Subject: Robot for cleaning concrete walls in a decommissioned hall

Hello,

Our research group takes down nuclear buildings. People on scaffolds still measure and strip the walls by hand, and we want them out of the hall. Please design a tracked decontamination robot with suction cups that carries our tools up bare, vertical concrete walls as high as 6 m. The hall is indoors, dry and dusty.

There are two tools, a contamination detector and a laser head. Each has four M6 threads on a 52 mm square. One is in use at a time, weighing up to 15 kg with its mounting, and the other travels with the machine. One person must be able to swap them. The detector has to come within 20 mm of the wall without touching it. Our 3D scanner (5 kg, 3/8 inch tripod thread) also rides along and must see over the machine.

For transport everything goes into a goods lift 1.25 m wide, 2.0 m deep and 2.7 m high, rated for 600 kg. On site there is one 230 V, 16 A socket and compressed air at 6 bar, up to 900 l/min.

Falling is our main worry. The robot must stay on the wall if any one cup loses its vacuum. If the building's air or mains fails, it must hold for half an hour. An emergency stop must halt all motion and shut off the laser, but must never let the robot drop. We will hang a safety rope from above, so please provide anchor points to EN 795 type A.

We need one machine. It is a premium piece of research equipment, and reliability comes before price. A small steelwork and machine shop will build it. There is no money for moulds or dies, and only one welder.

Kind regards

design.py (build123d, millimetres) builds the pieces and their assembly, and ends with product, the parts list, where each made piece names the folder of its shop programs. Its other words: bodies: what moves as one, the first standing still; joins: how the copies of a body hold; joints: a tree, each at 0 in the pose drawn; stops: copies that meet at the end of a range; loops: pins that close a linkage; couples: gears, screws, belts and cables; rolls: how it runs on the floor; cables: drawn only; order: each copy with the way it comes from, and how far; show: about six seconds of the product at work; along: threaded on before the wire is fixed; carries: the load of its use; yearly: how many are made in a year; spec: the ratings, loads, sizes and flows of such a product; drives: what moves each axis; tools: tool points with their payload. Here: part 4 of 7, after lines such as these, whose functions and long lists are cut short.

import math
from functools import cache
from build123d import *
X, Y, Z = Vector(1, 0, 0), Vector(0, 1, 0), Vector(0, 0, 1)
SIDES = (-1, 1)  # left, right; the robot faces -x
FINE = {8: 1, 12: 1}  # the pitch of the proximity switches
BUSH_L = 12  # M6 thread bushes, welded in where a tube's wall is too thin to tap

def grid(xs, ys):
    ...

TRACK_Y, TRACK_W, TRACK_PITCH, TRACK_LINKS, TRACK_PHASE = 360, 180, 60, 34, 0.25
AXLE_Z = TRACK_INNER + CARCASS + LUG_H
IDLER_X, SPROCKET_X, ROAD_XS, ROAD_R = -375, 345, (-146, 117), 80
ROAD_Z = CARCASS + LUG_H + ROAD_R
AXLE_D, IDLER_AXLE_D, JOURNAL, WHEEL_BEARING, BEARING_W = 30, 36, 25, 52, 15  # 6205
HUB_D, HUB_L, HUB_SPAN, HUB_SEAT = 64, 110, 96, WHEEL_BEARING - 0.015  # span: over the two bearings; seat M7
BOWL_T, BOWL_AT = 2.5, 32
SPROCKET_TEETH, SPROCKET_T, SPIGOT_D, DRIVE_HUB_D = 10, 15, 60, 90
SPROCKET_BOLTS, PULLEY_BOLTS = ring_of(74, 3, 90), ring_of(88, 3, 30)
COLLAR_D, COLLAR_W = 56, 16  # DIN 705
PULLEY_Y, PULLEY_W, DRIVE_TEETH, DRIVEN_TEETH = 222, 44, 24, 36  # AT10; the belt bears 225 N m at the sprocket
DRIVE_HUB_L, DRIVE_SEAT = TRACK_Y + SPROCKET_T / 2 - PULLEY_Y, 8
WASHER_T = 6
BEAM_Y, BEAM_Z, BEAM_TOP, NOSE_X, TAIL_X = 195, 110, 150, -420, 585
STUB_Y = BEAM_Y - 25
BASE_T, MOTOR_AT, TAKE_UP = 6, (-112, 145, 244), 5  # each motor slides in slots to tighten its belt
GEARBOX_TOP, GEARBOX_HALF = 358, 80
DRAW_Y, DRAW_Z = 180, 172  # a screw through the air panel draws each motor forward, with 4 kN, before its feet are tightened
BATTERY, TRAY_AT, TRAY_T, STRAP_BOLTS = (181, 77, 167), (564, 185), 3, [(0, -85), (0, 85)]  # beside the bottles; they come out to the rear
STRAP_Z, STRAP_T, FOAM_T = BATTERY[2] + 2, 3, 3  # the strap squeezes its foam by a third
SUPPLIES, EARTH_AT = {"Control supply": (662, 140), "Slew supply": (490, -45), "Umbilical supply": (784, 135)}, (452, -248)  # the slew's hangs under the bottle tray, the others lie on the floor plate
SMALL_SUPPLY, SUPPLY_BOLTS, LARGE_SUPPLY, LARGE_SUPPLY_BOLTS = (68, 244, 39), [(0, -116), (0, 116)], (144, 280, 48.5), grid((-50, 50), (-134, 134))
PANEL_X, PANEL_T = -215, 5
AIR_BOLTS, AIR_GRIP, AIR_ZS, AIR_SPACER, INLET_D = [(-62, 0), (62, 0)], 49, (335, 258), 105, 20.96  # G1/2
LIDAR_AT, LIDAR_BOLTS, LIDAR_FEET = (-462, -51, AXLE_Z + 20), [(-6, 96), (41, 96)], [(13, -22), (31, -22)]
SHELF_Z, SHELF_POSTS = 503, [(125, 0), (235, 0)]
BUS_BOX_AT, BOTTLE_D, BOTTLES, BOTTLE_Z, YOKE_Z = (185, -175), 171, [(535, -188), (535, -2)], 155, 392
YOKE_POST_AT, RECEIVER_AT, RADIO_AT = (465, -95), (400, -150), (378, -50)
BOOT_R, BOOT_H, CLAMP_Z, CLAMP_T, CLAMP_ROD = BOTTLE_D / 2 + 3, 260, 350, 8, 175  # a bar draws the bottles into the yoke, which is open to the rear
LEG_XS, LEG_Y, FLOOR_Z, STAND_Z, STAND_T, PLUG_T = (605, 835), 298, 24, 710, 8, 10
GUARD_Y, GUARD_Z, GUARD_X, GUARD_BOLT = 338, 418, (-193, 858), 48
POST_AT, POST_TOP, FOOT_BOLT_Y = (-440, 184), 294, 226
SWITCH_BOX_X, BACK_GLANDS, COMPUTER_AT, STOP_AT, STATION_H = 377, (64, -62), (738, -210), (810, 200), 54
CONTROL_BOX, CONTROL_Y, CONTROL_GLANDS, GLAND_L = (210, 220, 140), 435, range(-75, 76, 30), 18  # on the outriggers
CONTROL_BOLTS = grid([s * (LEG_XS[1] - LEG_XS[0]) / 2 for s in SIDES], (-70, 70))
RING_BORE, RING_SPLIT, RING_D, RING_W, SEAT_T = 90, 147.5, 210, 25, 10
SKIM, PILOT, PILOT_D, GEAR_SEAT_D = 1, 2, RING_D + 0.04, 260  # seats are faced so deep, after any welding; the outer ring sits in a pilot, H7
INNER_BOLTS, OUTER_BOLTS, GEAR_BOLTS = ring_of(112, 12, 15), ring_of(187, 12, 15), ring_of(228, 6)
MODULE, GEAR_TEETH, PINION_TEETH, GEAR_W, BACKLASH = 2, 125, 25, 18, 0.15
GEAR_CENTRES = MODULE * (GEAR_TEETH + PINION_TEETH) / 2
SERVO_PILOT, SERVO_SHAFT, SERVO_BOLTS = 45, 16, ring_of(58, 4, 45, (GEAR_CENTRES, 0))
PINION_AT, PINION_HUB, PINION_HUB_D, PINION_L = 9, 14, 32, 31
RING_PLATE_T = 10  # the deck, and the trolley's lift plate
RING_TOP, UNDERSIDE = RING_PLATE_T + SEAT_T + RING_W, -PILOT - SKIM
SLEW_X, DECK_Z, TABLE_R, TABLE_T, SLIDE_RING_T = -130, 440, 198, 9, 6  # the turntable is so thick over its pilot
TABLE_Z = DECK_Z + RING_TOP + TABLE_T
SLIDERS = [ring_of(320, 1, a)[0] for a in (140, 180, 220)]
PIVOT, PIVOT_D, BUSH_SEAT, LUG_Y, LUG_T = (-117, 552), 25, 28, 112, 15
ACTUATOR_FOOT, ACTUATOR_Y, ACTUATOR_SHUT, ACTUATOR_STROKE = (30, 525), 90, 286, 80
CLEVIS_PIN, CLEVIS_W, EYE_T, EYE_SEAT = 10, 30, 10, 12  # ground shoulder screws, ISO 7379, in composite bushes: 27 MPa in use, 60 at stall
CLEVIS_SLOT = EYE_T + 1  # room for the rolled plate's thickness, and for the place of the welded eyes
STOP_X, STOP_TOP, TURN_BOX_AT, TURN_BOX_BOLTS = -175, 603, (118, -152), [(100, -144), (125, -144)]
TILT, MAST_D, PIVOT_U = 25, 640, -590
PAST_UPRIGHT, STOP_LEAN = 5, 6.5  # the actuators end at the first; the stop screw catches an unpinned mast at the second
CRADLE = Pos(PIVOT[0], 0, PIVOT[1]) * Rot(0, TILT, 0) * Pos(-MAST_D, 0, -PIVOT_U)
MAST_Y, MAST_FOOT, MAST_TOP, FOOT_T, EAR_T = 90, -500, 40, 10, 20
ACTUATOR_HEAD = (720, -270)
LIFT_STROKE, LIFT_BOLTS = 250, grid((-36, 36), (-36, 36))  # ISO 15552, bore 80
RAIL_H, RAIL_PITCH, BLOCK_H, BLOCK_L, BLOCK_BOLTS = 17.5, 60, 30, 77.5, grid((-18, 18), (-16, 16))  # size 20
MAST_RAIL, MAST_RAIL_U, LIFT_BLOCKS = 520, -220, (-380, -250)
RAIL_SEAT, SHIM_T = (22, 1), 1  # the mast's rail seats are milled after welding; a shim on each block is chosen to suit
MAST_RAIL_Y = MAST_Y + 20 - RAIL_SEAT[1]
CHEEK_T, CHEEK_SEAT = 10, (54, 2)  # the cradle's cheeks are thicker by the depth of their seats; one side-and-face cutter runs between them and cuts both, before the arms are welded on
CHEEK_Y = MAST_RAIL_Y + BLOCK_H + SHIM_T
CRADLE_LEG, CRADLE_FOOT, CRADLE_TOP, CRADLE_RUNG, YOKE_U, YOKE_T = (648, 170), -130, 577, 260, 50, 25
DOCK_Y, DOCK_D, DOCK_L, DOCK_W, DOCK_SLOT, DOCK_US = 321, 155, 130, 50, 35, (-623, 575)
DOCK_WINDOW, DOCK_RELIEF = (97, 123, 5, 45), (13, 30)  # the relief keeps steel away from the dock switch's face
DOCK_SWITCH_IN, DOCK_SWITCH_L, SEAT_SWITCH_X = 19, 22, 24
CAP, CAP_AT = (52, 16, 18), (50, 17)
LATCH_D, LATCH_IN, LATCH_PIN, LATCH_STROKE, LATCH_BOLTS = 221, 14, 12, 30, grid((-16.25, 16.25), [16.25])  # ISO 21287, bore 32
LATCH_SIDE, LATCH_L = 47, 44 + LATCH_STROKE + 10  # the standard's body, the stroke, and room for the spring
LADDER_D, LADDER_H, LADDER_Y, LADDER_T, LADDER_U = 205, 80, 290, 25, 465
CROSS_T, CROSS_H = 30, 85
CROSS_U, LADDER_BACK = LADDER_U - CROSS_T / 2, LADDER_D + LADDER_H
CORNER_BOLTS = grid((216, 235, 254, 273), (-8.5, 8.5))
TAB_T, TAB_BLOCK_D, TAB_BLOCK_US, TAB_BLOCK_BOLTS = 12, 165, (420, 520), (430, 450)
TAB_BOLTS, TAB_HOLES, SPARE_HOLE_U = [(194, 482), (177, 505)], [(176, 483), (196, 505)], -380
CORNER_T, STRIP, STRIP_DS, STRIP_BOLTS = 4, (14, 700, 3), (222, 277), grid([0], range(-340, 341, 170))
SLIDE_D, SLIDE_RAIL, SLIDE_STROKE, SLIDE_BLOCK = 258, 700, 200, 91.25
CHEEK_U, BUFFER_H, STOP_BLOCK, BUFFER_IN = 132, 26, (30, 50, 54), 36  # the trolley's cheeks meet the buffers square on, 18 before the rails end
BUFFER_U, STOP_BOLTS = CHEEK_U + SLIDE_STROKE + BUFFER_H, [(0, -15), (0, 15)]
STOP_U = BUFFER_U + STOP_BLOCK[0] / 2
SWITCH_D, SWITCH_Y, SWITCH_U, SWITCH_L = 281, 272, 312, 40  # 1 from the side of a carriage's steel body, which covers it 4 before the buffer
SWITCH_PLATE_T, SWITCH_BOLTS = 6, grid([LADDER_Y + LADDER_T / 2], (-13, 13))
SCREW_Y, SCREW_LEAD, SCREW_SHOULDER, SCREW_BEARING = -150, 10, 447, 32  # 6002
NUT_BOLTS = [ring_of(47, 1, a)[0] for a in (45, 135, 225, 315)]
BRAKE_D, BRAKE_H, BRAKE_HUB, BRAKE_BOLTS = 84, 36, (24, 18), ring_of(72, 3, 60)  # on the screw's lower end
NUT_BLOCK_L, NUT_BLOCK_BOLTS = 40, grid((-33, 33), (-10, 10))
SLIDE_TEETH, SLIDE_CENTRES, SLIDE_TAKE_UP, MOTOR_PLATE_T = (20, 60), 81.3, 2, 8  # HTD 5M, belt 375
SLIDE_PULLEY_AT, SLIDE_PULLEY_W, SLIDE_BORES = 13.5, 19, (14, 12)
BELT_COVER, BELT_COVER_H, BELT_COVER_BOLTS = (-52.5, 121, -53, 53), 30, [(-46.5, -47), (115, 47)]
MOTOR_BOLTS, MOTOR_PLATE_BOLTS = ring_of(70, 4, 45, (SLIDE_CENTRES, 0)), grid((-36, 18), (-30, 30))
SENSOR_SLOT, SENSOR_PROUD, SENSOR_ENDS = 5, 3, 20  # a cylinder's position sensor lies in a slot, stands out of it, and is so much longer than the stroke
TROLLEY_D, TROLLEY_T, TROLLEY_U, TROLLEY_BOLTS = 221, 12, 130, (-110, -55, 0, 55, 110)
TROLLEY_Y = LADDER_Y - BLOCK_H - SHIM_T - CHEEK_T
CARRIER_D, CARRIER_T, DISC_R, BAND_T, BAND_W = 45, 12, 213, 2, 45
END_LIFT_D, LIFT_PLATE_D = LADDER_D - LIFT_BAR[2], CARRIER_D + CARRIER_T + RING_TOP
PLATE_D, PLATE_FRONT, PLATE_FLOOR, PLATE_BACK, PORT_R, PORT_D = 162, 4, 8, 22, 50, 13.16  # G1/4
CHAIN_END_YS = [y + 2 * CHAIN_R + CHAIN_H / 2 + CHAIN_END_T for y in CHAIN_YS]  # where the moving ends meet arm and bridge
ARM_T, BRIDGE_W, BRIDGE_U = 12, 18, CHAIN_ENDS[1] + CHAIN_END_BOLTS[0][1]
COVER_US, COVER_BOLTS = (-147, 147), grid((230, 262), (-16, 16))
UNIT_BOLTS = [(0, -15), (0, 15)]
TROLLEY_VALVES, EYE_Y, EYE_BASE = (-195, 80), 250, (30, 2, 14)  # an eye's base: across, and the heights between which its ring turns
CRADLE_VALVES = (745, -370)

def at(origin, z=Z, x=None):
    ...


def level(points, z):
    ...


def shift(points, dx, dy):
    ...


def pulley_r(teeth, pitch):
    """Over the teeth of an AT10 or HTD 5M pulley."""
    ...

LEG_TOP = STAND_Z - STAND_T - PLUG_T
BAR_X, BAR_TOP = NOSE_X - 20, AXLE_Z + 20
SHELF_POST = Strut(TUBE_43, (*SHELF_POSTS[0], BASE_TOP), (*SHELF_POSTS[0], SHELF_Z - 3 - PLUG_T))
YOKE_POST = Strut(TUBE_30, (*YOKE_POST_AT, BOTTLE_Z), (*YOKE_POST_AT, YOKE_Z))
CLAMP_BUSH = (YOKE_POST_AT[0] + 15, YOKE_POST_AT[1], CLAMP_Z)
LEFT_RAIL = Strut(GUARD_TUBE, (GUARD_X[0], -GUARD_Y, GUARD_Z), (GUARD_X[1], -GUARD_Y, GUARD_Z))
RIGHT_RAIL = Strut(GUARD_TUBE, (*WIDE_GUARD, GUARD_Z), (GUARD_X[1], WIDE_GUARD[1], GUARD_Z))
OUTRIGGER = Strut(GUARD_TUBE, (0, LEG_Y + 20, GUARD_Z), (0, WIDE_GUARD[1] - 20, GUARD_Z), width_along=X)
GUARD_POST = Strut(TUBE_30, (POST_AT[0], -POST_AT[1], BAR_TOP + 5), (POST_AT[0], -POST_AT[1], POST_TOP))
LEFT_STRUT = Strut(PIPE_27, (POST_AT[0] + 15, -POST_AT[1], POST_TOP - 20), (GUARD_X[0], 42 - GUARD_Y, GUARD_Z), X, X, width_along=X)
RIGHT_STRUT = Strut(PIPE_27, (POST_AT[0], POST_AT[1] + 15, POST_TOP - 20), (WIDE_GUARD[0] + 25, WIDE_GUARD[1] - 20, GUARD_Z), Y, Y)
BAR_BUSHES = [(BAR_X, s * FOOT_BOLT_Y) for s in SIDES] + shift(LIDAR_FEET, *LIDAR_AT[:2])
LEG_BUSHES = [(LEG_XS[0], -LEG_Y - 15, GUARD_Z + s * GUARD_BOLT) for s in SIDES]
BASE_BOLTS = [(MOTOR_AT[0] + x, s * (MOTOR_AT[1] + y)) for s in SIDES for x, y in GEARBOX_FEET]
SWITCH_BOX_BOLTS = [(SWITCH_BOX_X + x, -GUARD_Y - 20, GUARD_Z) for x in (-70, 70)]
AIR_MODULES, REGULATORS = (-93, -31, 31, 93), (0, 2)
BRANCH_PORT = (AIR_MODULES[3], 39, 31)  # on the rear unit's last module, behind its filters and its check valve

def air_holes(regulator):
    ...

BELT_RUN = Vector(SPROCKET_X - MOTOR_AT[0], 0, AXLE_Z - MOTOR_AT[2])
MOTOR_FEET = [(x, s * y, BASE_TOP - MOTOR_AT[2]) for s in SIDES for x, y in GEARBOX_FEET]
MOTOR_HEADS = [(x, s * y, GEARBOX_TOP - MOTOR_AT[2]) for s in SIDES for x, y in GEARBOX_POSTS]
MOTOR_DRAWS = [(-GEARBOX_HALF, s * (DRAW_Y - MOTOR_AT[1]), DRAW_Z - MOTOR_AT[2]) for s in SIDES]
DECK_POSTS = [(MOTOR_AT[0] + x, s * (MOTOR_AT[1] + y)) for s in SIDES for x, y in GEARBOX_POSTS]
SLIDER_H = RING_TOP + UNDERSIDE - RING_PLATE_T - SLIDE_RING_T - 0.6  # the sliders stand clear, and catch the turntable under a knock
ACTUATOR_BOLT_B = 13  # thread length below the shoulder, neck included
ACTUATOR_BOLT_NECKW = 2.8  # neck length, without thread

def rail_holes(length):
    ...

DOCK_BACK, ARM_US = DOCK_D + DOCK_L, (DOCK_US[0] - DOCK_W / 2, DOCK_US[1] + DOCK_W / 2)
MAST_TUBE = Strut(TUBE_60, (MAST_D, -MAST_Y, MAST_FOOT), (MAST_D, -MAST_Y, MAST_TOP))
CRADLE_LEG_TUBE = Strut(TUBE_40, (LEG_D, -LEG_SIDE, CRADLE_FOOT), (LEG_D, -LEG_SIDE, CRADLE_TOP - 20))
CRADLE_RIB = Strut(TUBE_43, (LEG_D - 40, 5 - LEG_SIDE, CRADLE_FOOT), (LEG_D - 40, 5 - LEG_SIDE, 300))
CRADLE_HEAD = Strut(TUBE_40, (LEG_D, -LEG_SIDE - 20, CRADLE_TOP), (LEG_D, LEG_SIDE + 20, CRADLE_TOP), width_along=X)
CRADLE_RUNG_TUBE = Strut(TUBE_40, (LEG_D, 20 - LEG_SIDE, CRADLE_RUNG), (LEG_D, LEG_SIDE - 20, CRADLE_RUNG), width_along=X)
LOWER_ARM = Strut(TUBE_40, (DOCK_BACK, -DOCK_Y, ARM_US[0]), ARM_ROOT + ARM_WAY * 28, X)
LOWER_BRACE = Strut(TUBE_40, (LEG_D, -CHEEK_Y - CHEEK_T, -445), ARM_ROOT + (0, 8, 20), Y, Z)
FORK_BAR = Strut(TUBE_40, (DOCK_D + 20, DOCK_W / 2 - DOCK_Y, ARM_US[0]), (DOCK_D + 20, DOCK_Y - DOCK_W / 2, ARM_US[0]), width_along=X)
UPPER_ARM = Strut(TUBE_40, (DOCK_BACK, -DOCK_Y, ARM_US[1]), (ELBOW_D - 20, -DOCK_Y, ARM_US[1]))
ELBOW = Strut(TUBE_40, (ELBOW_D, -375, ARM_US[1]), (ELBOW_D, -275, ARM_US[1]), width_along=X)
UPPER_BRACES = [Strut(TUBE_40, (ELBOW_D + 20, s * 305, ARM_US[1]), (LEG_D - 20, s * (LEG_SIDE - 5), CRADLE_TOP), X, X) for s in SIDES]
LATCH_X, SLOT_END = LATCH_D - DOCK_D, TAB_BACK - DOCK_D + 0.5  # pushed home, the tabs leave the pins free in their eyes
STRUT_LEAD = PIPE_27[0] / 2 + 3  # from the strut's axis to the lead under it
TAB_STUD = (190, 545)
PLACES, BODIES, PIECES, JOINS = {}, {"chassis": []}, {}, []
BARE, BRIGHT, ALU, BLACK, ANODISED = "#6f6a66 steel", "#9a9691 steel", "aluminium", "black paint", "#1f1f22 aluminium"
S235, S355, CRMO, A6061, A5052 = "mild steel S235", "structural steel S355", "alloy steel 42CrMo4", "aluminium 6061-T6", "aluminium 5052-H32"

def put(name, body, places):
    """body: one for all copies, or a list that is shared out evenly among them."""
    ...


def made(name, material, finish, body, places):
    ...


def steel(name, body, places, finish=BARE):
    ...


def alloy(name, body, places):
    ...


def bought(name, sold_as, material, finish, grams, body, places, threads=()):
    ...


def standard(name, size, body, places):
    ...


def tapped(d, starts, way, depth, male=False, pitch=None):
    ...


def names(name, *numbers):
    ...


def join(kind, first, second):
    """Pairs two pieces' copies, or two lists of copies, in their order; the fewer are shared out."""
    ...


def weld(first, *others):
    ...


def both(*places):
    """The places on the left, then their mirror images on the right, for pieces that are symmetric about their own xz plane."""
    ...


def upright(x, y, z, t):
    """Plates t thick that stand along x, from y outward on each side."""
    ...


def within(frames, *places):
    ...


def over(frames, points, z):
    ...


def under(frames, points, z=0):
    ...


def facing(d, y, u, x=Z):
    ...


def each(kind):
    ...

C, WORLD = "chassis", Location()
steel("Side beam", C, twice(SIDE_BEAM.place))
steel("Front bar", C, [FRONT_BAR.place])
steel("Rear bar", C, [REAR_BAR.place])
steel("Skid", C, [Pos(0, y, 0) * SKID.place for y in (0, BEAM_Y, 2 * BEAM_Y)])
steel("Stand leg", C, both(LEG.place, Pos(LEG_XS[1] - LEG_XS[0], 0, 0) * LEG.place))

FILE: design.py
steel("Shelf post", C, [Pos(x - SHELF_POSTS[0][0], 0, 0) * SHELF_POST.place for x, _ in SHELF_POSTS])
steel("Post plug", C, [Pos(x, s * LEG_Y, LEG_TOP) for s in SIDES for x in LEG_XS] + over(WORLD, SHELF_POSTS, SHELF_Z - 3 - PLUG_T))
steel("Floor plate", C, [Pos(0, 0, FLOOR_Z - 4)])
steel("Base plate", C, [Pos(0, 0, BEAM_TOP)])
steel("Air panel", C, [at((PANEL_X, 0, 0), X, Y)])
steel("Bottle tray", C, [Pos(0, 0, BEAM_TOP)])
steel("Yoke post", C, [YOKE_POST.place])
steel("Bottle yoke", C, [Pos(0, 0, YOKE_Z)])
made("Road axle", S355, "steel", C, both(*[at((x, -STUB_Y, ROAD_Z), -Y, X) for x in ROAD_XS]))
made("Sprocket axle", S355, "steel", C, both(at((SPROCKET_X, -STUB_Y, AXLE_Z), -Y, X)))
weld("Side beam", "Front bar", "Rear bar", "Base plate", "Bottle tray", "Road axle", "Sprocket axle")
weld("Skid", "Front bar")
weld("Stand leg", "Floor plate", names("Post plug", 1, 2, 3, 4))
weld("Rear bar", names("Stand leg", 1, 3))
weld("Base plate", "Air panel", "Shelf post")
weld("Shelf post", names("Post plug", 5, 6))
weld("Yoke post", "Bottle tray", "Bottle yoke")
CONTROL = Pos(sum(LEG_XS) / 2, CONTROL_Y, GUARD_Z + 20)
steel("Thread bush", C, both(*[at((x, y, z), Y, X) for x in LEG_XS for _, y, z in LEG_BUSHES]) + under(WORLD, BAR_BUSHES, BAR_TOP) + [at(CLAMP_BUSH, -X, Y)] + under(CONTROL, CONTROL_BOLTS))

# Track drives
MOTORS = [Pos(MOTOR_AT[0], s * MOTOR_AT[1], MOTOR_AT[2]) for s in SIDES]
OUTPUTS = both(at((MOTOR_AT[0], -MOTOR_AT[1], MOTOR_AT[2]), -Y, X))
PULLEYS = over(OUTPUTS, [(0, 0)], PULLEY_Y - MOTOR_AT[1])
GEAR_MOTOR = "helical-bevel gear motor 230 V 0.75 kW, 34:1, 41 rpm, 150 N m, with spring brake, encoder and inverter"
bought("Track motor", GEAR_MOTOR, "cast iron and aluminium", "#4d5860 paint", 21000, C, MOTORS, tapped(10, MOTOR_FEET, Z, 20) + tapped(10, MOTOR_HEADS, -Z, 24) + tapped(10, MOTOR_DRAWS, X, 26))
bought("Track motor shaft", GEAR_MOTOR, "steel", "steel", 1000, each("motor"), OUTPUTS, tapped(8, [(0, 0, PULLEY_Y - MOTOR_AT[1] + PULLEY_W - WASHER_T - 0.5)], -Z, 20))
standard("Motor washer", "ISO7089 M10", C, under(WORLD, BASE_BOLTS, BEAM_TOP) + over(WORLD, DECK_POSTS, DECK_Z + RING_PLATE_T))
standard("Track motor screw", "ISO4762 M10x25", C, under(WORLD, BASE_BOLTS, BEAM_TOP - 2))
standard("Draw screw", "ISO4017 M10x40", C, both(at((PANEL_X, -DRAW_Y, DRAW_Z), -X, Z)))
bought("Motor pulley", "timing pulley AT10, 24 teeth, bore 25 with keyway and counterbore", "aluminium", "grey steel", 450, each("motor"), PULLEYS)
bought("Track belt", "timing belt AT10, high-load type, 40 wide, endless, 1250 long", "rubber", "#8a7a4a rubber", 310, C, [at((MOTOR_AT[0], y, MOTOR_AT[2]), -Y, BELT_RUN) for y in (-PULLEY_Y - 2, PULLEY_Y + 42)])
HUBS = [at((SPROCKET_X, s * PULLEY_Y, AXLE_Z), s * Y, -s * X) for s in SIDES]
made("Sprocket hub", A6061, ANODISED, each("sprocket"), HUBS)
bought("Hub pulley", "timing pulley AT10, 36 teeth, bore 70 with three bolt holes", "aluminium", ANODISED, 760, each("sprocket"), HUBS)
standard("Hub pulley screw", "ISO4762 M8x40", each("sprocket"), under(HUBS, PULLEY_BOLTS, 20))
made("Sprocket", S355, BLACK, each("sprocket"), [HUBS[0] * Pos(0, 0, DRIVE_HUB_L - SPROCKET_T), HUBS[1] * Pos(0, 0, DRIVE_HUB_L) * Rot(0, 180, 0)])
standard("Sprocket bolt", "ISO4017 M8x30", each("sprocket"), over(HUBS, SPROCKET_BOLTS, DRIVE_HUB_L))
PIECES["Sprocket bolt"]["finish"] = "brass"

# Wheels: left front, left rear, right front, right rear, then the idlers
ROAD_WHEELS = [f"{side} {end} wheel" for side in ("left", "right") for end in ("front", "rear")]
WHEELS = both(*[at((x, -TRACK_Y, ROAD_Z), -Y, X) for x in ROAD_XS]) + both(at((IDLER_X, -TRACK_Y, AXLE_Z), -Y, X))
FREE_WHEELS = ROAD_WHEELS + each("idler")
made("Idler axle", CRMO, "steel", C, [at((IDLER_X, 0, AXLE_Z), -Y, X)])
standard("Tension screw", "ISO4017 M10x100", C, both(at((BAR_X - 20, -BEAM_Y, AXLE_Z), -X, Z)))  # they draw the idler axle forward, against the tracks' pull
COLLARS = both(at((IDLER_X, 20 - BEAM_Y, AXLE_Z), Y, Z))  # against the side beams, which take the side load of a turn
bought("Axle collar", "set collar DIN 705 A 36", "steel", "blackened steel", 175, C, COLLARS, tapped(8, [(COLLAR_D / 2, 0, COLLAR_W / 2)], -X, (COLLAR_D - IDLER_AXLE_D) / 2))
standard("Collar screw", "ISO4026 M8x10", C, within(COLLARS, at((COLLAR_D / 2, 0, COLLAR_W / 2), X, Z)))
steel("Wheel hub", FREE_WHEELS, WHEELS, BLACK)
made("Wheel bowl", "steel DC01", BLACK, ROAD_WHEELS, within(WHEELS[:4], Pos(0, 0, BOWL_AT + BOWL_T), Rot(180, 0, 0) * Pos(0, 0, BOWL_AT + BOWL_T)))
made("Idler disc", S355, BLACK, each("idler"), over(WHEELS[4:], [(0, 0)], -7.5))
made("Hub cap", A6061, ANODISED, FREE_WHEELS, over(WHEELS, [(0, 0)], HUB_L / 2))
SEATS = within(WHEELS, Pos(0, 0, -HUB_SPAN / 2), Pos(0, 0, HUB_SPAN / 2 - BEARING_W)) + within(HUBS, Pos(0, 0, DRIVE_HUB_L - BEARING_W))
standard("Wheel bearing inner", "BEARING 6205", C, SEATS)
standard("Wheel bearing outer", "BEARING 6205", [wheel for wheel in FREE_WHEELS for _ in SIDES] + each("sprocket"), SEATS)
HUB_BEARING = "sealed deep groove ball bearing 6007, 35 x 62 x 14"
bought("Drive bearing inner", HUB_BEARING, "bearing steel", "ground steel", 50, C, over(HUBS, [(0, 0)], DRIVE_SEAT))
bought("Drive bearing outer", HUB_BEARING, "bearing steel", "ground steel", 105, each("sprocket"), over(HUBS, [(0, 0)], DRIVE_SEAT))
made("Wheel spacer", S235, "steel", C, over(WHEELS, [(0, 0)], BEARING_W - HUB_SPAN / 2))
ENDS = over(WHEELS, [(0, 0)], HUB_SPAN / 2) + over(HUBS, [(0, 0)], DRIVE_HUB_L) + over(PULLEYS, [(0, 0)], PULLEY_W - WASHER_T) + [at((PIVOT[0], LUG_Y + LUG_T, PIVOT[1]), Y, X)]
END_BODIES = [C] * 8 + each("motor") + ["turntable"]
made("End washer", "free-cutting steel 11SMnPb30", "zinc steel", END_BODIES, ENDS)
standard("End screw", "ISO10642 M8x20", END_BODIES, over(ENDS, [(0, 0)], WASHER_T))
bought("Track", f"rubber track {TRACK_W} x {TRACK_PITCH} x {TRACK_LINKS} with steel inserts", "rubber", "#3d3633 rubber", 11500, C, [at((IDLER_X, s * TRACK_Y, AXLE_Z), -Y, X) for s in SIDES])
weld("Wheel bowl", names("Wheel hub", 1, 2, 3, 4))
weld("Idler disc", names("Wheel hub", 5, 6))
join("press", "Wheel bearing outer", [hub for hub in names("Wheel hub") for _ in SIDES] + names("Sprocket hub"))
join("press", "Drive bearing outer", "Sprocket hub")
join("press", "Hub cap", "Wheel hub")

# Supply and air
TRAY = Pos(*TRAY_AT, BOTTLE_Z + TRAY_T)
STRAP = TRAY * Pos(0, 0, STRAP_Z)
steel("Battery tray", C, [Pos(*TRAY_AT, BOTTLE_Z)])
steel("Battery post", C, over(TRAY, STRAP_BOLTS, 0))
weld("Battery tray", "Bottle tray", "Battery post")
bought("Battery", "sealed lead battery 12 V 18 Ah", "lead and ABS", "dark grey plastic", 5400, C, [TRAY * Pos(0, s * (BATTERY[1] / 2 + 0.2), 0) * Rot(0, 0, 90 + 90 * s) for s in SIDES])
steel("Battery strap", C, [STRAP])
made("Battery foam", "foam", "black rubber", C, [STRAP * Pos(0, 0, -FOAM_T)])
join("glue", "Battery foam", "Battery strap")
bought("Battery fuse", "covered fuse holder with blade fuse 32 V 25 A", "PA6", "black plastic", 25, C, over(STRAP, STRAP_BOLTS[:1], STRAP_T))
standard("Strap screw", "ISO4762 M6x12", C, over(STRAP, STRAP_BOLTS[:1], STRAP_T + 2) + over(STRAP, STRAP_BOLTS[1:], STRAP_T))
AIR = [at((x, 0, z), -X, -Y) for x, z in zip((PANEL_X, PANEL_X - AIR_SPACER), AIR_ZS)]
for name, place, k in zip(("Rear air unit", "Front air unit"), AIR, REGULATORS):
    bought(name, "air service unit G1/2, 10 bar: shut-off and check valve, filter, regulator and pressure switch, " + ("for the cradle" if k else "and a branch port behind them, for the supply line"), "aluminium", "#a4a7a8 paint", 1700, C, [place], [t for hole in air_holes(k) for t in tapped(*hole)])
STEM = tapped(20, [(0, 0, 0)], -Z, 8, True)
bought("Air knob", "regulator head with lockable knob", "plastic", "#2b86d4 plastic", 50, C, [p * at((AIR_MODULES[k], 39, 31), Y, X) for p, k in zip(AIR, REGULATORS)], STEM)
bought("Air solenoid", "solenoid pilot head 24 V 3 W", "plastic", "black plastic", 120, C, within(AIR, at((AIR_MODULES[1], 39, 31), Y, X)), STEM)
bought("Air gauge", "pressure gauge 50, 10 bar, G1/4", "plastic", "black plastic", 60, C, [p * Pos(AIR_MODULES[k], 0, 62) for p, k in zip(AIR, REGULATORS)], tapped(PORT_D, [(0, 0, 0)], -Z, 9, True))
AIR_ELBOWS = within(AIR, *[at((s * 124, 0, 31), s * X, -Y) for s in SIDES]) + [AIR[0] * at(BRANCH_PORT, Y, -Z)]
bought("Air elbow", "elbow G1/2 with quick coupling", "brass", "nickel", 190, C, AIR_ELBOWS, tapped(INLET_D, [(0, 0, 0)], -Z, 10, True))
alloy("Air spacer", C, under(AIR[1], AIR_BOLTS))
standard("Rear air screw", "ISO4762 M6x55", C, over(AIR[0], AIR_BOLTS, AIR_GRIP))
standard("Air spacer screw", "ISO4762 M6x16", C, under(AIR[1], AIR_BOLTS, -AIR_SPACER - PANEL_T))
standard("Front air screw", "ISO4762 M6x60", C, over(AIR[1], AIR_BOLTS, AIR_GRIP))  # both units unscrew from the front; the spacers stay on the panel
TWIN_SET = "twin air bottles 2 x 8 l, 200 bar, with boots, manifold, filling valve, pressure reducer and relief valve"

bought("Bottle", TWIN_SET, "steel", "#dcc22a paint", 10000, C, over(WORLD, BOTTLES, BOTTLE_Z), tapped(20, [(0, 0, 475)], -Z, 20))
bought("Bottle boot", TWIN_SET, "HDPE", "black plastic", 420, C, over(WORLD, BOTTLES, BOTTLE_Z))
bought("Bottle manifold", TWIN_SET, "brass", "chrome", 1500, C, over(WORLD, BOTTLES[:1], BOTTLE_Z + 475), tapped(20, [(0, y - BOTTLES[0][1], 0) for _, y in BOTTLES], -Z, 16, True))
join("press", "Bottle boot", "Bottle")
join("rests", "Bottle", "Bottle tray")
BOTTLE_CLAMP = at((BOTTLES[0][0] + BOOT_R, *CLAMP_BUSH[1:]), X, Y)
steel("Bottle clamp", C, [BOTTLE_CLAMP])
standard("Clamp rod", f"ROD M6x{CLAMP_ROD}", C, [at(CLAMP_BUSH, X, Y) * Pos(0, 0, CLAMP_ROD - BUSH_L)])
standard("Clamp nut", "ISO4032 M6", C, [BOTTLE_CLAMP * Pos(0, 0, CLAMP_T)])
RECEIVER, RADIO = Pos(*RECEIVER_AT, YOKE_Z + 6), Pos(*RADIO_AT, YOKE_Z + 6)
bought("Air receiver", "air receiver 1.4 l, 16 bar, with three hose fittings", "stainless steel", "stainless steel", 900, C, [RECEIVER], tapped(6, level(UNIT_BOLTS, 0), Z, 14))
standard("Receiver screw", "ISO4762 M6x16", C, under(RECEIVER, UNIT_BOLTS, -6))
RADIO_BOLTS = [(y, x) for x, y in UNIT_BOLTS]
bought("Radio", "wireless access point 24 V 6 W", "plastic", "#b4b4ac plastic", 450, C, [RADIO], tapped(4, level(RADIO_BOLTS, 0), Z, 10))
standard("Radio screw", "ISO4762 M4x14", C, under(RADIO, RADIO_BOLTS, -6))
UNIT_THREADS = tapped(4, level(UNIT_BOLTS, 0), Z, 10)
steel("Shelf", C, [at((*SHELF_POSTS[0], SHELF_Z), -Z, Y)], BRIGHT)
standard("Shelf screw", "ISO7380 M8x12", C, over(WORLD, SHELF_POSTS, SHELF_Z))
BUS_BOX, BUS = Pos(*BUS_BOX_AT, SHELF_Z), "fieldbus controller 24 V 15 W with input module, four plugs, and slew drive with safe torque off"
bought("Bus box", BUS, "aluminium", "#5a6066 paint", 1400, C, [BUS_BOX], UNIT_THREADS)
bought("Bus plug", BUS, "zinc", "nickel", 40, C, over(BUS_BOX, grid((-58, -36, -14, 8), [-50]), 80))
bought("Bus module", BUS, "plastic", "#1f3f78 plastic", 60, C, over(BUS_BOX, [(-62, -5)], 80))
standard("IO box screw", "ISO4762 M4x10", C, under(BUS_BOX, UNIT_BOLTS, -3))
SUPPLY_PLACES = [Pos(*SUPPLIES["Control supply"], FLOOR_Z), *under(WORLD, [SUPPLIES["Slew supply"]], BEAM_TOP), Pos(*SUPPLIES["Umbilical supply"], FLOOR_Z)]
for name, place, output, grams in zip(SUPPLIES, SUPPLY_PLACES, ("24 V 240 W with blocking diode, set to float the batteries at 27 V", "48 V 240 W", "48 V 600 W"), (1300, 1300, 3900)):
    bought(name, f"sealed power supply IP67, 230 V to {output}", "aluminium", "grey paint", grams, C, [place])
standard("Supply screw", "ISO4762 M4x6", C, over(SUPPLY_PLACES[:2], SUPPLY_BOLTS, 2) + over(SUPPLY_PLACES[2], LARGE_SUPPLY_BOLTS, 2))

# Guard rails, lidar and switch box
steel("Left guard rail", C, [LEFT_RAIL.place])
steel("Right guard rail", C, [RIGHT_RAIL.place])
steel("Outrigger", C, [Pos(x, 0, 0) * OUTRIGGER.place for x in LEG_XS])
LUGS = [at((x, y, GUARD_Z), -Y, X) for y in (-LEG_Y - 15, LEG_Y + 20) for x in LEG_XS]
steel("Guard lug", C, LUGS)
steel("Guard tab", C, [at((GUARD_X[0], 20 - GUARD_Y, GUARD_Z), X, Y)])
steel("Left guard strut", C, [LEFT_STRUT.place], BRIGHT)
steel("Right guard strut", C, [RIGHT_STRUT.place], BRIGHT)
steel("Guard post", C, both(GUARD_POST.place))
steel("Guard foot", C, both(at((POST_AT[0], -POST_AT[1], BAR_TOP), Z, -Y)))
standard("Guard screw", "ISO7380 M6x12", C, both(*over(LUGS[:2], [(0, s * GUARD_BOLT) for s in SIDES], 5), Pos(BAR_X, -FOOT_BOLT_Y, BAR_TOP + 5)))
weld("Left guard rail", names("Guard lug", 1, 2), "Guard tab")
weld("Left guard strut", "Guard tab", ["Guard post-1"])
weld("Outrigger", "Right guard rail", names("Guard lug", 3, 4))
weld("Right guard strut", "Right guard rail", ["Guard post-2"])
weld("Guard post", "Guard foot")
weld("Thread bush", names("Stand leg", 1, 1, 2, 2, 3, 3, 4, 4) + names("Front bar") * 4 + names("Yoke post") + names("Outrigger", 1, 1, 2, 2))
LIDAR, LASER = Pos(LIDAR_AT[0], 0, LIDAR_AT[2]), "2D laser scanner 24 V 10 W, 270 degrees"
made("Lidar bracket", A5052, ALU, C, [at(LIDAR_AT, Z, -Y)])
bought("Lidar body", LASER, "aluminium", "#58a8e8 paint", 900, C, [LIDAR], tapped(5, [(x, -51, z) for x, z in LIDAR_BOLTS], Y, 12))
bought("Lidar hood", LASER, "plastic", "black plastic", 200, C, [LIDAR])
standard("Lidar foot screw", "ISO4762 M6x12", C, over(Pos(*LIDAR_AT), LIDAR_FEET, 4))
standard("Lidar screw", "ISO4762 M5x12", C, within(Pos(*LIDAR_AT), *[at((x, -4, z), -Y, X) for x, z in LIDAR_BOLTS]))
SWITCH_BOX, SWITCHES = at((SWITCH_BOX_X, 20 - GUARD_Y, GUARD_Z), Y, -X), "switch box IP65 with brass inserts: breaker 230 V 16 A with 30 mA earth-leakage trip, two contactors and terminals"
bought("Switch box", SWITCHES, "plastic", "#d8d9d6 plastic", 500, C, [SWITCH_BOX], tapped(6, [(x, 0, 0) for x in (-70, 70)], Z, 14))
bought("Switch window", SWITCHES, "PC", "#70757a plastic", 60, C, [SWITCH_BOX])
bought("Switch gear", SWITCHES, "plastic", "grey plastic", 650, C, [SWITCH_BOX])
standard("Switch box screw", "ISO7380 M6x50", C, [at(p, -Y, X) for p in SWITCH_BOX_BOLTS])
CONTROLS = ("control box IP65 210 x 220 x 140, wired: lockable battery main switch 32 A, cut-off at 22 V, two-channel safety relay with a contact for the scanner's 24 V and a socket for the laser's interlock, tilt driver 24 V 2 x 8 A, "
            "standby converter 24 V to 48 V 240 W, electronic breaker 48 V 10 A, fuses and terminals")
bought("Control box", CONTROLS, "plastic", "#d8d9d6 plastic", 3240, C, [CONTROL])
standard("Control box screw", "ISO4762 M6x14", C, over(CONTROL, CONTROL_BOLTS, 4))

# The two slewing rings: under the turntable, and on the trolley
DECK = Pos(SLEW_X, 0, DECK_Z)
LIFT_PLATE = facing(LIFT_PLATE_D, 0, 0)
STAGES, FIXED, TURNING, PINIONS = [DECK, LIFT_PLATE], [C, "trolley lift"], ["turntable", "trolley disc"], ["slew pinion", "turn pinion"]
RINGS, SERVOS = over(STAGES, [(0, 0)], RING_TOP - RING_W), over(STAGES, [(GEAR_CENTRES, 0)], 0)
RING, GEAR_SERVO = "sealed crossed roller slewing ring 90 x 210 x 25, static 76.8 kN", "servo motor 48 V 200 W with brake, absolute encoder and planetary gearbox 120:1, 65 N m"
steel("Deck", C, [DECK])
steel("Slide ring", C, [DECK * Pos(0, 0, RING_PLATE_T)])
weld("Deck", "Slide ring")
made("Deck post", S235, BARE, C, over(WORLD, DECK_POSTS, GEARBOX_TOP))
standard("Deck screw", "ISO4762 M10x110", C, over(WORLD, DECK_POSTS, DECK_Z + RING_PLATE_T + 2))
alloy("Ring seat", FIXED, over(STAGES, [(0, 0)], RING_PLATE_T - SKIM))
bought("Slewing inner ring", RING, "bearing steel", "ground steel", 1900, FIXED, RINGS, tapped(8, level(INNER_BOLTS, 0), Z, RING_W))
bought("Slewing outer ring", RING, "bearing steel", "ground steel", 3000, TURNING, RINGS)
standard("Inner ring screw", "ISO4762 M8x40", FIXED, under(STAGES, INNER_BOLTS))
standard("Outer ring screw", "ISO4762 M8x25", TURNING, under(RINGS, OUTER_BOLTS, 8.6))
made("Ring gear", CRMO, "steel", TURNING, over(STAGES, [(0, 0)], RING_TOP - PILOT - GEAR_W))
TABLE, DISC = over(STAGES, [(0, 0)], RING_TOP)
standard("Ring gear screw", "ISO4762 M6x25", TURNING, over(TABLE, GEAR_BOLTS, TABLE_T) + over(DISC, GEAR_BOLTS, CARRIER_T))
bought("Gear servo", GEAR_SERVO, "steel and aluminium", "black paint", 2600, FIXED, SERVOS, tapped(5, level(shift(SERVO_BOLTS, -GEAR_CENTRES, 0), 0), -Z, 12))
bought("Gear servo shaft", GEAR_SERVO, "steel", "steel", 150, PINIONS, SERVOS)
standard("Gear servo screw", "ISO4762 M5x20", FIXED, over(STAGES, SERVO_BOLTS, RING_PLATE_T))
made("Pinion", CRMO, "steel", PINIONS, over(SERVOS, [(0, 0)], PINION_AT))
standard("Pinion screw", "ISO4026 M5x8", PINIONS, within(SERVOS, at((-PINION_HUB_D / 2, 0, PINION_AT + PINION_HUB / 2), -X, Z)))

# Turntable
T = "turntable"
steel("Turntable", T, [TABLE])
steel("Pivot lug", T, upright(PIVOT[0], LUG_Y, PIVOT[1], LUG_T))
steel("Actuator foot", T, upright(ACTUATOR_FOOT[0], ACTUATOR_Y - EYE_T / 2, ACTUATOR_FOOT[1], EYE_T))
steel("Stop post", T, [Pos(STOP_X, 0, TABLE_Z)])
weld("Turntable", "Pivot lug", "Actuator foot", "Stop post")
STOP_EDGE = PIVOT[0] - STOP_X + 10.4  # from the pivot to the far corner of the screw's head
STOP_HEAD = PIVOT[1] + (MAST_FOOT - FOOT_T - PIVOT_U - STOP_EDGE * math.sin(math.radians(STOP_LEAN))) / math.cos(math.radians(STOP_LEAN)) - 0.64 * 12
standard("Stop screw", "ISO4017 M12x40", T, [Pos(STOP_X, 0, STOP_HEAD)])
standard("Stop nut", "ISO4032 M12", T, [Pos(STOP_X, 0, STOP_TOP)])
made("Slider", "acetal (POM)", "#66666c plastic", T, over(TABLE, SLIDERS, UNDERSIDE - SLIDER_H))
standard("Slider screw", "ISO4762 M8x30", T, over(TABLE, SLIDERS, TABLE_T))
bought("Turntable box", "junction box IP65 with terminals", "plastic", "#d8d9d6 plastic", 200, T, over(TABLE, [TURN_BOX_AT], TABLE_T), tapped(4, level(shift(TURN_BOX_BOLTS, -TURN_BOX_AT[0], -TURN_BOX_AT[1]), 0), Z, 10))
standard("Turntable box screw", "ISO10642 M4x20", T, under(TABLE, TURN_BOX_BOLTS, UNDERSIDE))
made("Pivot shaft", "steel C45", "steel", T, [at((PIVOT[0], 0, PIVOT[1]), -Y, X)])

# Tilt mast and its actuators
M = "mast"
steel("Mast tube", M, within(CRADLE, *both(MAST_TUBE.place)))
steel("Mast foot", M, [CRADLE * Pos(MAST_D, 0, MAST_FOOT - FOOT_T)])
steel("Mast ear", M, within(CRADLE, *[at((MAST_D, y, PIVOT_U), Y, X) for y in (-MAST_Y - EAR_T, MAST_Y)]))
MAST_TIE = CRADLE * at((MAST_D + 30, 0, MAST_TOP - 22), X, Y)
steel("Mast tie", M, [MAST_TIE])
steel("Actuator ear", M, within(CRADLE, *[at((ACTUATOR_HEAD[0], s * ACTUATOR_Y - EYE_T / 2, ACTUATOR_HEAD[1]), Y, Z) for s in SIDES]))
weld("Mast tube", "Mast foot", "Mast tie", "Actuator ear")
weld("Mast foot", "Mast ear")
bought("Pivot bush", "flanged composite bush 25 x 28 x 21.5", "steel and PTFE", "bronze", 25, M, both(at((PIVOT[0], -MAST_Y - EAR_T, PIVOT[1]), -Y, X)))
join("press", "Pivot bush", "Mast ear")
bought("Inclinometer", "inclinometer 24 V, absolute, 4 to 20 mA", "aluminium", "black paint", 120, M, [MAST_TIE * Pos(0, 0, 6)], UNIT_THREADS)
standard("Inclinometer screw", "ISO4762 M4x14", M, under(MAST_TIE, UNIT_BOLTS))
FEET = [Vector(ACTUATOR_FOOT[0], s * ACTUATOR_Y, ACTUATOR_FOOT[1]) for s in SIDES]
HEADS = [(CRADLE * Pos(ACTUATOR_HEAD[0], s * ACTUATOR_Y, ACTUATOR_HEAD[1])).position for s in SIDES]
PUSH, ACTUATOR_OUT = (HEADS[0] - FEET[0]).normalized(), (HEADS[0] - FEET[0]).length - ACTUATOR_SHUT
ACTUATOR = f"electric linear actuator 24 V, 6000 N, 5 mm/s, stroke {ACTUATOR_STROKE}, self-locking, with {CLEVIS_SLOT} mm clevis slots, adjustable end switches and potentiometer"
bought("Actuator housing", ACTUATOR, "aluminium and steel", "dark grey paint", 1350, each("actuator"), [at(p, PUSH, PUSH.cross(Y)) for p in FEET])
bought("Actuator rod", ACTUATOR, "stainless steel", "chrome", 470, each("actuator rod"), [at(p, PUSH, PUSH.cross(Y)) for p in HEADS])
bought("Actuator bush", f"wrapped composite bush {CLEVIS_PIN} x {EYE_SEAT} x {EYE_T}", "steel and PTFE", "bronze", 2, [T, M], PLACES["Actuator foot"] + PLACES["Actuator ear"])
join("press", "Actuator bush", names("Actuator foot") + names("Actuator ear"))
EYES, FORKS = [eye for p in (FEET[0], HEADS[0]) for eye in both(at(p + Y * CLEVIS_W / 2, -Y, X))], each("actuator") + each("actuator rod")
bought("Actuator bolt", f"shoulder screw {CLEVIS_PIN} x {CLEVIS_W}, M8, ISO 7379, 12.9", "alloy steel 12.9", "blackened steel", 32.7, FORKS, EYES, tapped(8, [(0, 0, -ACTUATOR_BOLT_NECKW)], -Z, ACTUATOR_BOLT_B - ACTUATOR_BOLT_NECKW, True))
standard("Actuator washer", "ISO7089 M8", FORKS, under(EYES, [(0, 0)]))
standard("Actuator nut", "ISO7040 M8", FORKS, under(EYES, [(0, 0)], -1.6))

# Cradle lift
K = "cradle"
BLOCK_THREADS = tapped(5, level(BLOCK_BOLTS, BLOCK_H), -Z, 7)
MAST_RAILS = within(CRADLE, *both(at((MAST_D, -MAST_RAIL_Y, MAST_RAIL_U), -Y, Z)))
MAST_GUIDE, LIFT = "profile rail 20, 520 long, with two carriages", "ISO air cylinder 80 x 250, 3016 N at 6 bar, long rod with inside thread, piloted check valves and position transmitter 24 V"
bought("Mast rail", MAST_GUIDE, "bearing steel", "ground steel", 1150, M, MAST_RAILS)
standard("Mast rail screw", "ISO4762 M5x16", M, over(MAST_RAILS, grid(rail_holes(MAST_RAIL), [0]), RAIL_H - 8.5))
MAST_BLOCKS = over(MAST_RAILS, [(u - MAST_RAIL_U, 0) for u in LIFT_BLOCKS], 0)
bought("Mast block", MAST_GUIDE, "bearing steel", "ground steel", 300, K, MAST_BLOCKS, BLOCK_THREADS)
made("Block shim", "stainless steel 304", "stainless steel", K, over(MAST_BLOCKS, [(0, 0)], BLOCK_H))
standard("Mast block screw", "ISO4762 M5x16", K, over(MAST_BLOCKS, BLOCK_BOLTS, BLOCK_H + SHIM_T + CHEEK_T))
CYLINDER = CRADLE * Pos(MAST_D, 0, MAST_FOOT)
bought("Lift cylinder", LIFT, "aluminium", "anodised aluminium", 3400, M, [CYLINDER], tapped(10, level(LIFT_BOLTS, 0), Z, 18))
bought("Lift rod", LIFT, "steel", "chrome", 2000, K, [CYLINDER], tapped(12, [(0, 0, YOKE_U - MAST_FOOT)], -Z, 24))
standard("Lift cylinder screw", "ISO4762 M10x25", M, under(CYLINDER, LIFT_BOLTS, -FOOT_T))
standard("Lift rod screw", "ISO4762 M12x45", K, [CRADLE * Pos(MAST_D, 0, YOKE_U + YOKE_T)])
steel("Cradle cheek", K, within(CRADLE, *both(at((MAST_D, -CHEEK_Y - CHEEK_T, 0), Y, Z))))
steel("Cradle yoke", K, [CRADLE * Pos(MAST_D, 0, YOKE_U)])
for name, strut in (("Cradle leg", CRADLE_LEG_TUBE), ("Lower brace", LOWER_BRACE), ("Elbow", ELBOW)):
    steel(name, K, within(CRADLE, *both(strut.place)))
for name, strut in (("Lower arm", LOWER_ARM), ("Upper arm", UPPER_ARM)):
    steel(name, K, within(CRADLE, *both(strut.place)), BRIGHT)
steel("Cradle rib", K, within(CRADLE, *both(CRADLE_RIB.place)), "#3c3a39 steel")
for name, strut in (("Cradle head", CRADLE_HEAD), ("Cradle rung", CRADLE_RUNG_TUBE), ("Fork bar", FORK_BAR), ("Left upper brace", UPPER_BRACES[0]), ("Right upper brace", UPPER_BRACES[1])):
    steel(name, K, [CRADLE * strut.place])
DOCKS = [CRADLE * at((DOCK_D, s * DOCK_Y, u), e * Z, X) for e, u in zip(SIDES, DOCK_US) for s in SIDES]
steel("Dock block", K, DOCKS, BRIGHT)  # they are welded on last, shimmed on the tabs of the finished ladder, which serves as the jig
CAPS = [CRADLE * Pos(DOCK_D + CAP_AT[0], s * (DOCK_Y + CAP_AT[1]), u + DOCK_W / 2) for u in ARM_US for s in SIDES]
steel("Dock cap", K, CAPS, BRIGHT)
standard("Dock cap screw", "ISO4762 M6x25", K, over(CAPS, [(0, 0)], CAP[2]))
VALVE_BRACKET = CRADLE * at((CRADLE_VALVES[0], 6 - CHEEK_Y - CHEEK_T, CRADLE_VALVES[1]), -Y, X)
steel("Valve bracket", K, [VALVE_BRACKET])
weld("Cradle leg", "Cradle cheek", "Cradle rib", "Cradle head", "Cradle rung", "Cradle yoke")
weld("Cradle cheek", "Cradle rib", "Lower brace")
weld("Lower arm", "Lower brace", names("Dock block", 1, 2))
weld("Fork bar", names("Dock block", 1, 2))
weld("Upper arm", "Elbow", names("Dock block", 3, 4))
weld(["Left upper brace-1", "Right upper brace-1"], "Elbow", "Cradle head")
weld("Valve bracket", ["Cradle cheek-1"])
VALVES = "valve terminal 24 V 9 W, six valves with spring return and a coil supply of their own, {}"
bought("Cradle valve terminal", VALVES.format("5/3 with vented centre and 3/2, fieldbus with 16 switch inputs and one analogue"), "aluminium", "#a9abad paint", 450, K, [VALVE_BRACKET * Pos(0, 0, 6)], UNIT_THREADS)
standard("Cradle valve screw", "ISO4762 M4x14", K, under(VALVE_BRACKET, UNIT_BOLTS))
LATCHES = [f"{end} {side} latch" for end in ("lower", "upper") for side in ("left", "right")]
LATCH_AT = [CRADLE * at((LATCH_D, s * (DOCK_Y - DOCK_W / 2), u + e * LATCH_IN), s * Y, X) for e, u in zip(SIDES, DOCK_US) for s in SIDES]
LATCH = f"compact air cylinder 32 x {LATCH_STROKE}, {LATCH_L} long, spring to extend, draws in with 380 N at 6 bar, with locking pin and two-point cylinder switch 24 V (pin right out, pin right in)"
bought("Latch cylinder", LATCH, "aluminium", ALU, 310, K, LATCH_AT)
bought("Latch pin", LATCH, "stainless steel", "stainless steel", 65, LATCHES, LATCH_AT)
bought("Latch switch", LATCH, "plastic", "black plastic", 10, K, over(LATCH_AT, [(LATCH_SIDE / 2 - SENSOR_SLOT, 0)], -LATCH_L))
standard("Latch screw", "ISO4762 M5x90", K, [CRADLE * at((LATCH_D + x, s * (DOCK_Y - DOCK_W / 2 - LATCH_L + 5), u + e * (LATCH_IN + z)), -s * Y, X) for e, u in zip(SIDES, DOCK_US) for s in SIDES for x, z in LATCH_BOLTS])
SWITCH, SWITCH_THREAD = "inductive proximity switch M12 x 1, flush, range 4 mm, 24 V", tapped(12, [(0, 0, 0)], Z, SWITCH_L - 4, True, FINE[12])
# A dock switch looks at its tab's leading edge from the slot's end, and sees it over the last 1.2 of the way; a pin's taper finds the eye from 3.7.
bought("Dock switch", "inductive proximity switch M8 x 1, short, flush, range 2 mm, 24 V", "brass", "nickel", 10, K, within(DOCKS, at((SLOT_END + 0.3, 0, DOCK_SWITCH_IN), X, Y)), tapped(8, [(0, 0, 0)], Z, DOCK_SWITCH_L - 4, True, FINE[8]))
standard("Dock switch nut", "ISO4035 M8x1", K, within(DOCKS, at((DOCK_WINDOW[0], 0, DOCK_SWITCH_IN), X, Y)))
bought("Seat switch", SWITCH, "brass", "nickel", 25, K, over(DOCKS[:2], [(SEAT_SWITCH_X, 0)], DOCK_SLOT + 0.5), SWITCH_THREAD)  # they tell the lift that the lower tabs are down on their floors
standard("Switch nut", "ISO4035 M12x1", K, over(DOCKS[:2], [(SEAT_SWITCH_X, 0)], DOCK_W))
TIES = ([("Lower brace", LOWER_BRACE.place * Pos(0, 0, z) * Rot(0, 0, 90)) for z in (95, 165)] + [("Lower arm", LOWER_ARM.place * Pos(0, 0, z) * Rot(180, 0, 0)) for z in (290, 180, 70)]
        + [("Cradle leg", CRADLE_LEG_TUBE.place * Pos(0, 0, z) * Rot(0, 0, -90)) for z in (465, 610)]
        + [("upper brace", UPPER_BRACES[0].place * Pos(0, 0, z) * Rot(0, 0, -90) * Rot(180, 0, 0)) for z in (170, 80)])  # in the order in which the leads pass, along each tie's z
CRADLE_TIES = within(CRADLE, *both(*[place for _, place in TIES]))
bought("Cable tie", "cable tie 4.8 x 200", "PA6", "white plastic", 1.5, K, CRADLE_TIES)
put("Cable tie", C, [Pos(x, -GUARD_Y, GUARD_Z) * at((0, 0, 0), X, Y) for x in (-140, 40, 230, 665)])

STRUT_TIES = [LEFT_STRUT.place * Pos(STRUT_LEAD, 0, z) * Rot(0, 0, 180) for z in (230, 50)]
bought("Strut tie", "cable tie 4.8 x 200", "PA6", "white plastic", 1.5, C, STRUT_TIES)
PIECES["Cable tie"]["flexible"] = PIECES["Strut tie"]["flexible"] = True
join("tie", "Cable tie", [f"{side} {tube}-1" if tube.islower() else f"{tube}-{k}" for k, side in ((1, "Left"), (2, "Right")) for tube, _ in TIES] + ["Left guard rail-1"] * 4)
join("tie", "Strut tie", "Left guard strut")

# Climber: the ladder
F = "ladder"
for name in ("Left beam", "Right beam", "Lower cross member", "Upper cross member"):
    made(name, A6061, "#d9d2c8 aluminium", F, [CRADLE])
OUTER_Y = LADDER_Y + LADDER_T
BEAM_FACES = within(CRADLE, *both(at((0, -OUTER_Y, 0), -Y, X)))  # y runs up on the left and down on the right
LOWER_CORNERS, UPPER_CORNERS = [[face * Pos(0, -s * e * CROSS_U, 0) for face, s in zip(BEAM_FACES, SIDES)] for e in SIDES]
alloy("Corner plate", F, UPPER_CORNERS)
standard("Corner screw", "ISO10642 M5x40", F, over(LOWER_CORNERS, CORNER_BOLTS, 0) + over(UPPER_CORNERS, CORNER_BOLTS, CORNER_T))
STRIPS = within(CRADLE, *both(*[at((d, -LADDER_Y, 0), Y, X) for d in STRIP_DS]))
alloy("Beam strip", F, STRIPS)
standard("Strip screw", "ISO10642 M4x12", F, over(STRIPS, STRIP_BOLTS, STRIP[2]))


def corners(y, t):
    """Plates t thick, from y outward, at the ladder's lower and upper corners; their y points away from its middle."""
    return [CRADLE * at((0, s * (y + t / 2) + e * t / 2, 0), -e * Y, X) for e in SIDES for s in SIDES]


alloy("Tab block", F, corners(LADDER_Y, LADDER_T))
standard("Tab block screw", "ISO4762 M8x55", F, [facing(TAB_BLOCK_D, s * (LADDER_Y + LADDER_T / 2), e * u) for e in SIDES for s in SIDES for u in TAB_BLOCK_BOLTS])
made("Lower tab", S355, BRIGHT, F, corners(OUTER_Y, TAB_T)[:2])
made("Upper tab", S355, BRIGHT, F, corners(OUTER_Y, TAB_T)[2:])
standard("Tab screw", "ISO10642 M8x30", F, over(BEAM_FACES, [(d, e * u) for e in SIDES for d, u in TAB_BOLTS], TAB_T))
STUDS = within(CRADLE, *both(at((TAB_STUD[0], -OUTER_Y, -TAB_STUD[1]), Y, X)))
standard("Tab stud", "ISO4017 M10x30", F, STUDS)
standard("Stud nut", "ISO4032 M10", F, under(STUDS, [(0, 0)], -TAB_T))
standard("Stud cap", "DIN1587 M10", F, under(STUDS, [(0, 0)], -TAB_T - 8.4))
ROPE_EYES, ROPE_EYE = over(CRADLE, grid([SLIDE_D], (-EYE_Y, EYE_Y)), LADDER_U), "swivel eye M12 for fall arrest, EN 795 A, 12 kN in every direction"  # for the safety rope; a fall after one step of slack gives 8 kN
bought("Eye bolt", ROPE_EYE, "stainless steel", "stainless steel", 85, F, ROPE_EYES, tapped(12, [(0, 0, -20)], -Z, CROSS_T, True))
bought("Eye ring", ROPE_EYE, "stainless steel", "grey steel", 150, each("rope eye"), ROPE_EYES)
standard("Eye washer", "ISO7089 M12", F, under(ROPE_EYES, [(0, 0)], -CROSS_T))
standard("Eye nut", "ISO7040 M12", F, under(ROPE_EYES, [(0, 0)], -CROSS_T - 2.5))
COVERS = over(BEAM_FACES[0], grid([0], COVER_US), 0)
alloy("Beam cover", F, COVERS)
put("Strip screw", F, over(COVERS, COVER_BOLTS, 3))
SLIDE_RAILS = within(CRADLE, *both(at((SLIDE_D, -LADDER_Y, 0), Y, Z)))
SLIDE_GUIDE = f"profile rail 20, {SLIDE_RAIL} long, with two carriages"
bought("Slide rail", SLIDE_GUIDE, "bearing steel", "ground steel", 1460, F, SLIDE_RAILS)
standard("Slide rail screw", "ISO4762 M5x20", F, over(SLIDE_RAILS, grid(rail_holes(SLIDE_RAIL), [0]), RAIL_H - 8.5))
STOP_BLOCKS = over(SLIDE_RAILS, grid((-STOP_U, STOP_U), [0]), 0)
alloy("Stop block", F, STOP_BLOCKS)
standard("Stop block screw", "ISO4762 M8x70", F, over(STOP_BLOCKS, STOP_BOLTS, STOP_BLOCK[2]))
bought("Buffer", "rubber buffer 30 x 26, 70 Shore A, with stud M8", "rubber", "black rubber", 35, F, within(SLIDE_RAILS, *[at((e * BUFFER_U, 0, BUFFER_IN), -e * X, Z) for e in SIDES]), tapped(8, [(0, 0, 0)], -Z, 12, True))
SWITCH_PLATES = within(CRADLE, *[at((LADDER_BACK, 0, e * SWITCH_U), X, Y) for e in SIDES])
alloy("Switch plate", F, SWITCH_PLATES)
standard("Switch plate screw", "ISO4762 M5x16", F, over(SWITCH_PLATES, SWITCH_BOLTS, SWITCH_PLATE_T))
LIMITS = over(SWITCH_PLATES, [(SWITCH_Y, 0)], SWITCH_D - LADDER_BACK)
bought("Limit switch", SWITCH, "brass", "nickel", 25, F, LIMITS, SWITCH_THREAD)
put("Switch nut", F, over(SWITCH_PLATES, [(SWITCH_Y, 0)], SWITCH_PLATE_T))

# Slide drive
SCREW_AXIS = CRADLE * Pos(SLIDE_D, SCREW_Y, 0)
BALL_SCREW, SLIDE_SERVO = "ball screw and nut 20 x 10, thread 894 long, 12 kN", "servo motor 48 V 400 W, 1.27 N m, with brake and absolute encoder"
bought("Ball screw", BALL_SCREW, "bearing steel", "bright steel", 2230, "ball screw", [SCREW_AXIS], tapped(15, [(0, 0, LADDER_U)], Z, 12, True, 1))
FLOATING, FIXED_PAIR = [SCREW_AXIS * Pos(0, 0, -SCREW_SHOULDER - 9)], within(SCREW_AXIS, Pos(0, 0, SCREW_SHOULDER), Pos(0, 0, SCREW_SHOULDER + 9))
standard("Screw bearing inner", "BEARING 6002", "ball screw", FLOATING)
standard("Screw bearing outer", "BEARING 6002", F, FLOATING)
join("press", "Screw bearing inner", "Ball screw")
SCREW_BRAKE, BRAKE = SCREW_AXIS * at((0, 0, -LADDER_U), -Z, X), "spring-applied brake 24 V 20 W, 4 N m, with keyed hub"  # it holds 2500 N at the nut, also without the belt
bought("Screw brake", BRAKE, "steel", "blackened steel", 900, F, [SCREW_BRAKE])
bought("Brake hub", BRAKE, "steel", "steel", 45, "ball screw", [SCREW_BRAKE * Pos(0, 0, 6)])
standard("Brake screw", "ISO4762 M4x45", F, over(SCREW_BRAKE, BRAKE_BOLTS, BRAKE_H))
join("press", "Brake hub", "Ball screw")
THRUST = "sealed angular contact ball bearing 7002, 15 x 32 x 9"  # two, back to back, between the screw's shoulder and its lock nut
bought("Thrust bearing inner", THRUST, "bearing steel", "ground steel", 10, "ball screw", FIXED_PAIR)
bought("Thrust bearing outer", THRUST, "bearing steel", "ground steel", 22, F, FIXED_PAIR)
MOTOR_PLATE = SCREW_AXIS * Pos(0, 0, LADDER_U)
bought("Screw nut", "precision lock nut M15 x 1", "steel", "blackened steel", 20, "ball screw", [MOTOR_PLATE], tapped(15, [(0, 0, 0)], Z, 8, pitch=1))
alloy("Motor plate", F, [MOTOR_PLATE])
standard("Motor plate screw", "ISO10642 M6x20", F, over(MOTOR_PLATE, MOTOR_PLATE_BOLTS, MOTOR_PLATE_T))
SLIDE_MOTOR = MOTOR_PLATE * Pos(SLIDE_CENTRES, 0, 0)
bought("Slide servo", SLIDE_SERVO, "steel and aluminium", "black paint", 1650, F, [SLIDE_MOTOR], tapped(5, level(shift(MOTOR_BOLTS, -SLIDE_CENTRES, 0), 0), -Z, 12))
bought("Slide servo shaft", SLIDE_SERVO, "steel", "steel", 80, "slide motor", [SLIDE_MOTOR])
standard("Slide servo washer", "ISO7089 M5", F, over(MOTOR_PLATE, MOTOR_BOLTS, MOTOR_PLATE_T))
standard("Slide servo screw", "ISO4762 M5x16", F, over(MOTOR_PLATE, MOTOR_BOLTS, MOTOR_PLATE_T + 1))
SLIDE_PULLEYS, SLIDE_SHAFTS = over([SLIDE_MOTOR, MOTOR_PLATE], [(0, 0)], SLIDE_PULLEY_AT), ["slide motor", "ball screw"]
for k, (name, material, finish, grams) in enumerate((("Servo pulley", "steel", "steel", 70), ("Screw pulley", "aluminium", ALU, 340))):
    bore = SLIDE_BORES[k]
    bought(name, f"timing pulley HTD 5M, {SLIDE_TEETH[k]} teeth, bore {bore} with keyway and M4 side hole", material, finish, grams, SLIDE_SHAFTS[k], [SLIDE_PULLEYS[k]],
           tapped(4, [(-bore / 2, 0, SLIDE_PULLEY_W / 2)], -X, pulley_r(SLIDE_TEETH[k], 5) - bore / 2))
    standard("Pulley set screw", "ISO4026 M4x6", SLIDE_SHAFTS[k], [SLIDE_PULLEYS[k] * at((-bore / 2 - 6, 0, SLIDE_PULLEY_W / 2), -X, Z)])
bought("Slide belt", "timing belt HTD 5M, 15 wide, endless, 375 long", "rubber", "black rubber", 25, F, [SLIDE_PULLEYS[1] * Pos(0, 0, 2)])
made("Belt cover", "PA12", "grey plastic", F, [MOTOR_PLATE * Pos(0, 0, MOTOR_PLATE_T)])
standard("Belt cover screw", "ISO4762 M4x35", F, over(MOTOR_PLATE, BELT_COVER_BOLTS, MOTOR_PLATE_T + BELT_COVER_H))

# Trolley
R = "trolley"
SLIDE_BLOCKS = over(SLIDE_RAILS, grid((-SLIDE_BLOCK, SLIDE_BLOCK), [0]), 0)
TROLLEY = facing(TROLLEY_D + TROLLEY_T, 0, 0)
bought("Slide block", SLIDE_GUIDE, "bearing steel", "ground steel", 300, R, SLIDE_BLOCKS, BLOCK_THREADS)
put("Block shim", R, over(SLIDE_BLOCKS, [(0, 0)], BLOCK_H))
standard("Slide block screw", "ISO4762 M5x16", R, over(SLIDE_BLOCKS, BLOCK_BOLTS, BLOCK_H + SHIM_T + CHEEK_T))
alloy("Trolley plate", R, [TROLLEY])
alloy("Trolley cheek", R, within(CRADLE, *upright(0, TROLLEY_Y, 0, CHEEK_T)))
standard("Trolley cheek screw", "ISO4762 M6x25", R, within(CRADLE, *both(*[at((TROLLEY_D + TROLLEY_T / 2, -TROLLEY_Y - CHEEK_T, u), -Y, X) for u in TROLLEY_BOLTS])))
alloy("Nut block", R, [SCREW_AXIS * Pos(0, 0, -NUT_BLOCK_L / 2)])
standard("Nut block screw", "ISO10642 M8x25", R, over(TROLLEY, [(u, SCREW_Y + y) for y, u in NUT_BLOCK_BOLTS], TROLLEY_T))
bought("Ball nut", BALL_SCREW, "bearing steel", "grey steel", 340, R, [SCREW_AXIS * Pos(0, 0, NUT_BLOCK_L / 2)])
standard("Ball nut screw", "ISO4762 M6x25", R, over(SCREW_AXIS, NUT_BOLTS, NUT_BLOCK_L / 2 + 10))
TROLLEY_TERMINAL = TROLLEY * Pos(*TROLLEY_VALVES[::-1], TROLLEY_T)
bought("Trolley valve terminal", VALVES.format("3/2, vented when off, wired singly"), "aluminium", "#a9abad paint", 450, R, [TROLLEY_TERMINAL], UNIT_THREADS)
standard("Trolley valve screw", "ISO4762 M4x20", R, under(TROLLEY_TERMINAL, UNIT_BOLTS, -TROLLEY_T))
alloy("Chain arm", R, [CRADLE * at((0, CHAIN_END_YS[0] + ARM_T, 0), -Y, X)])
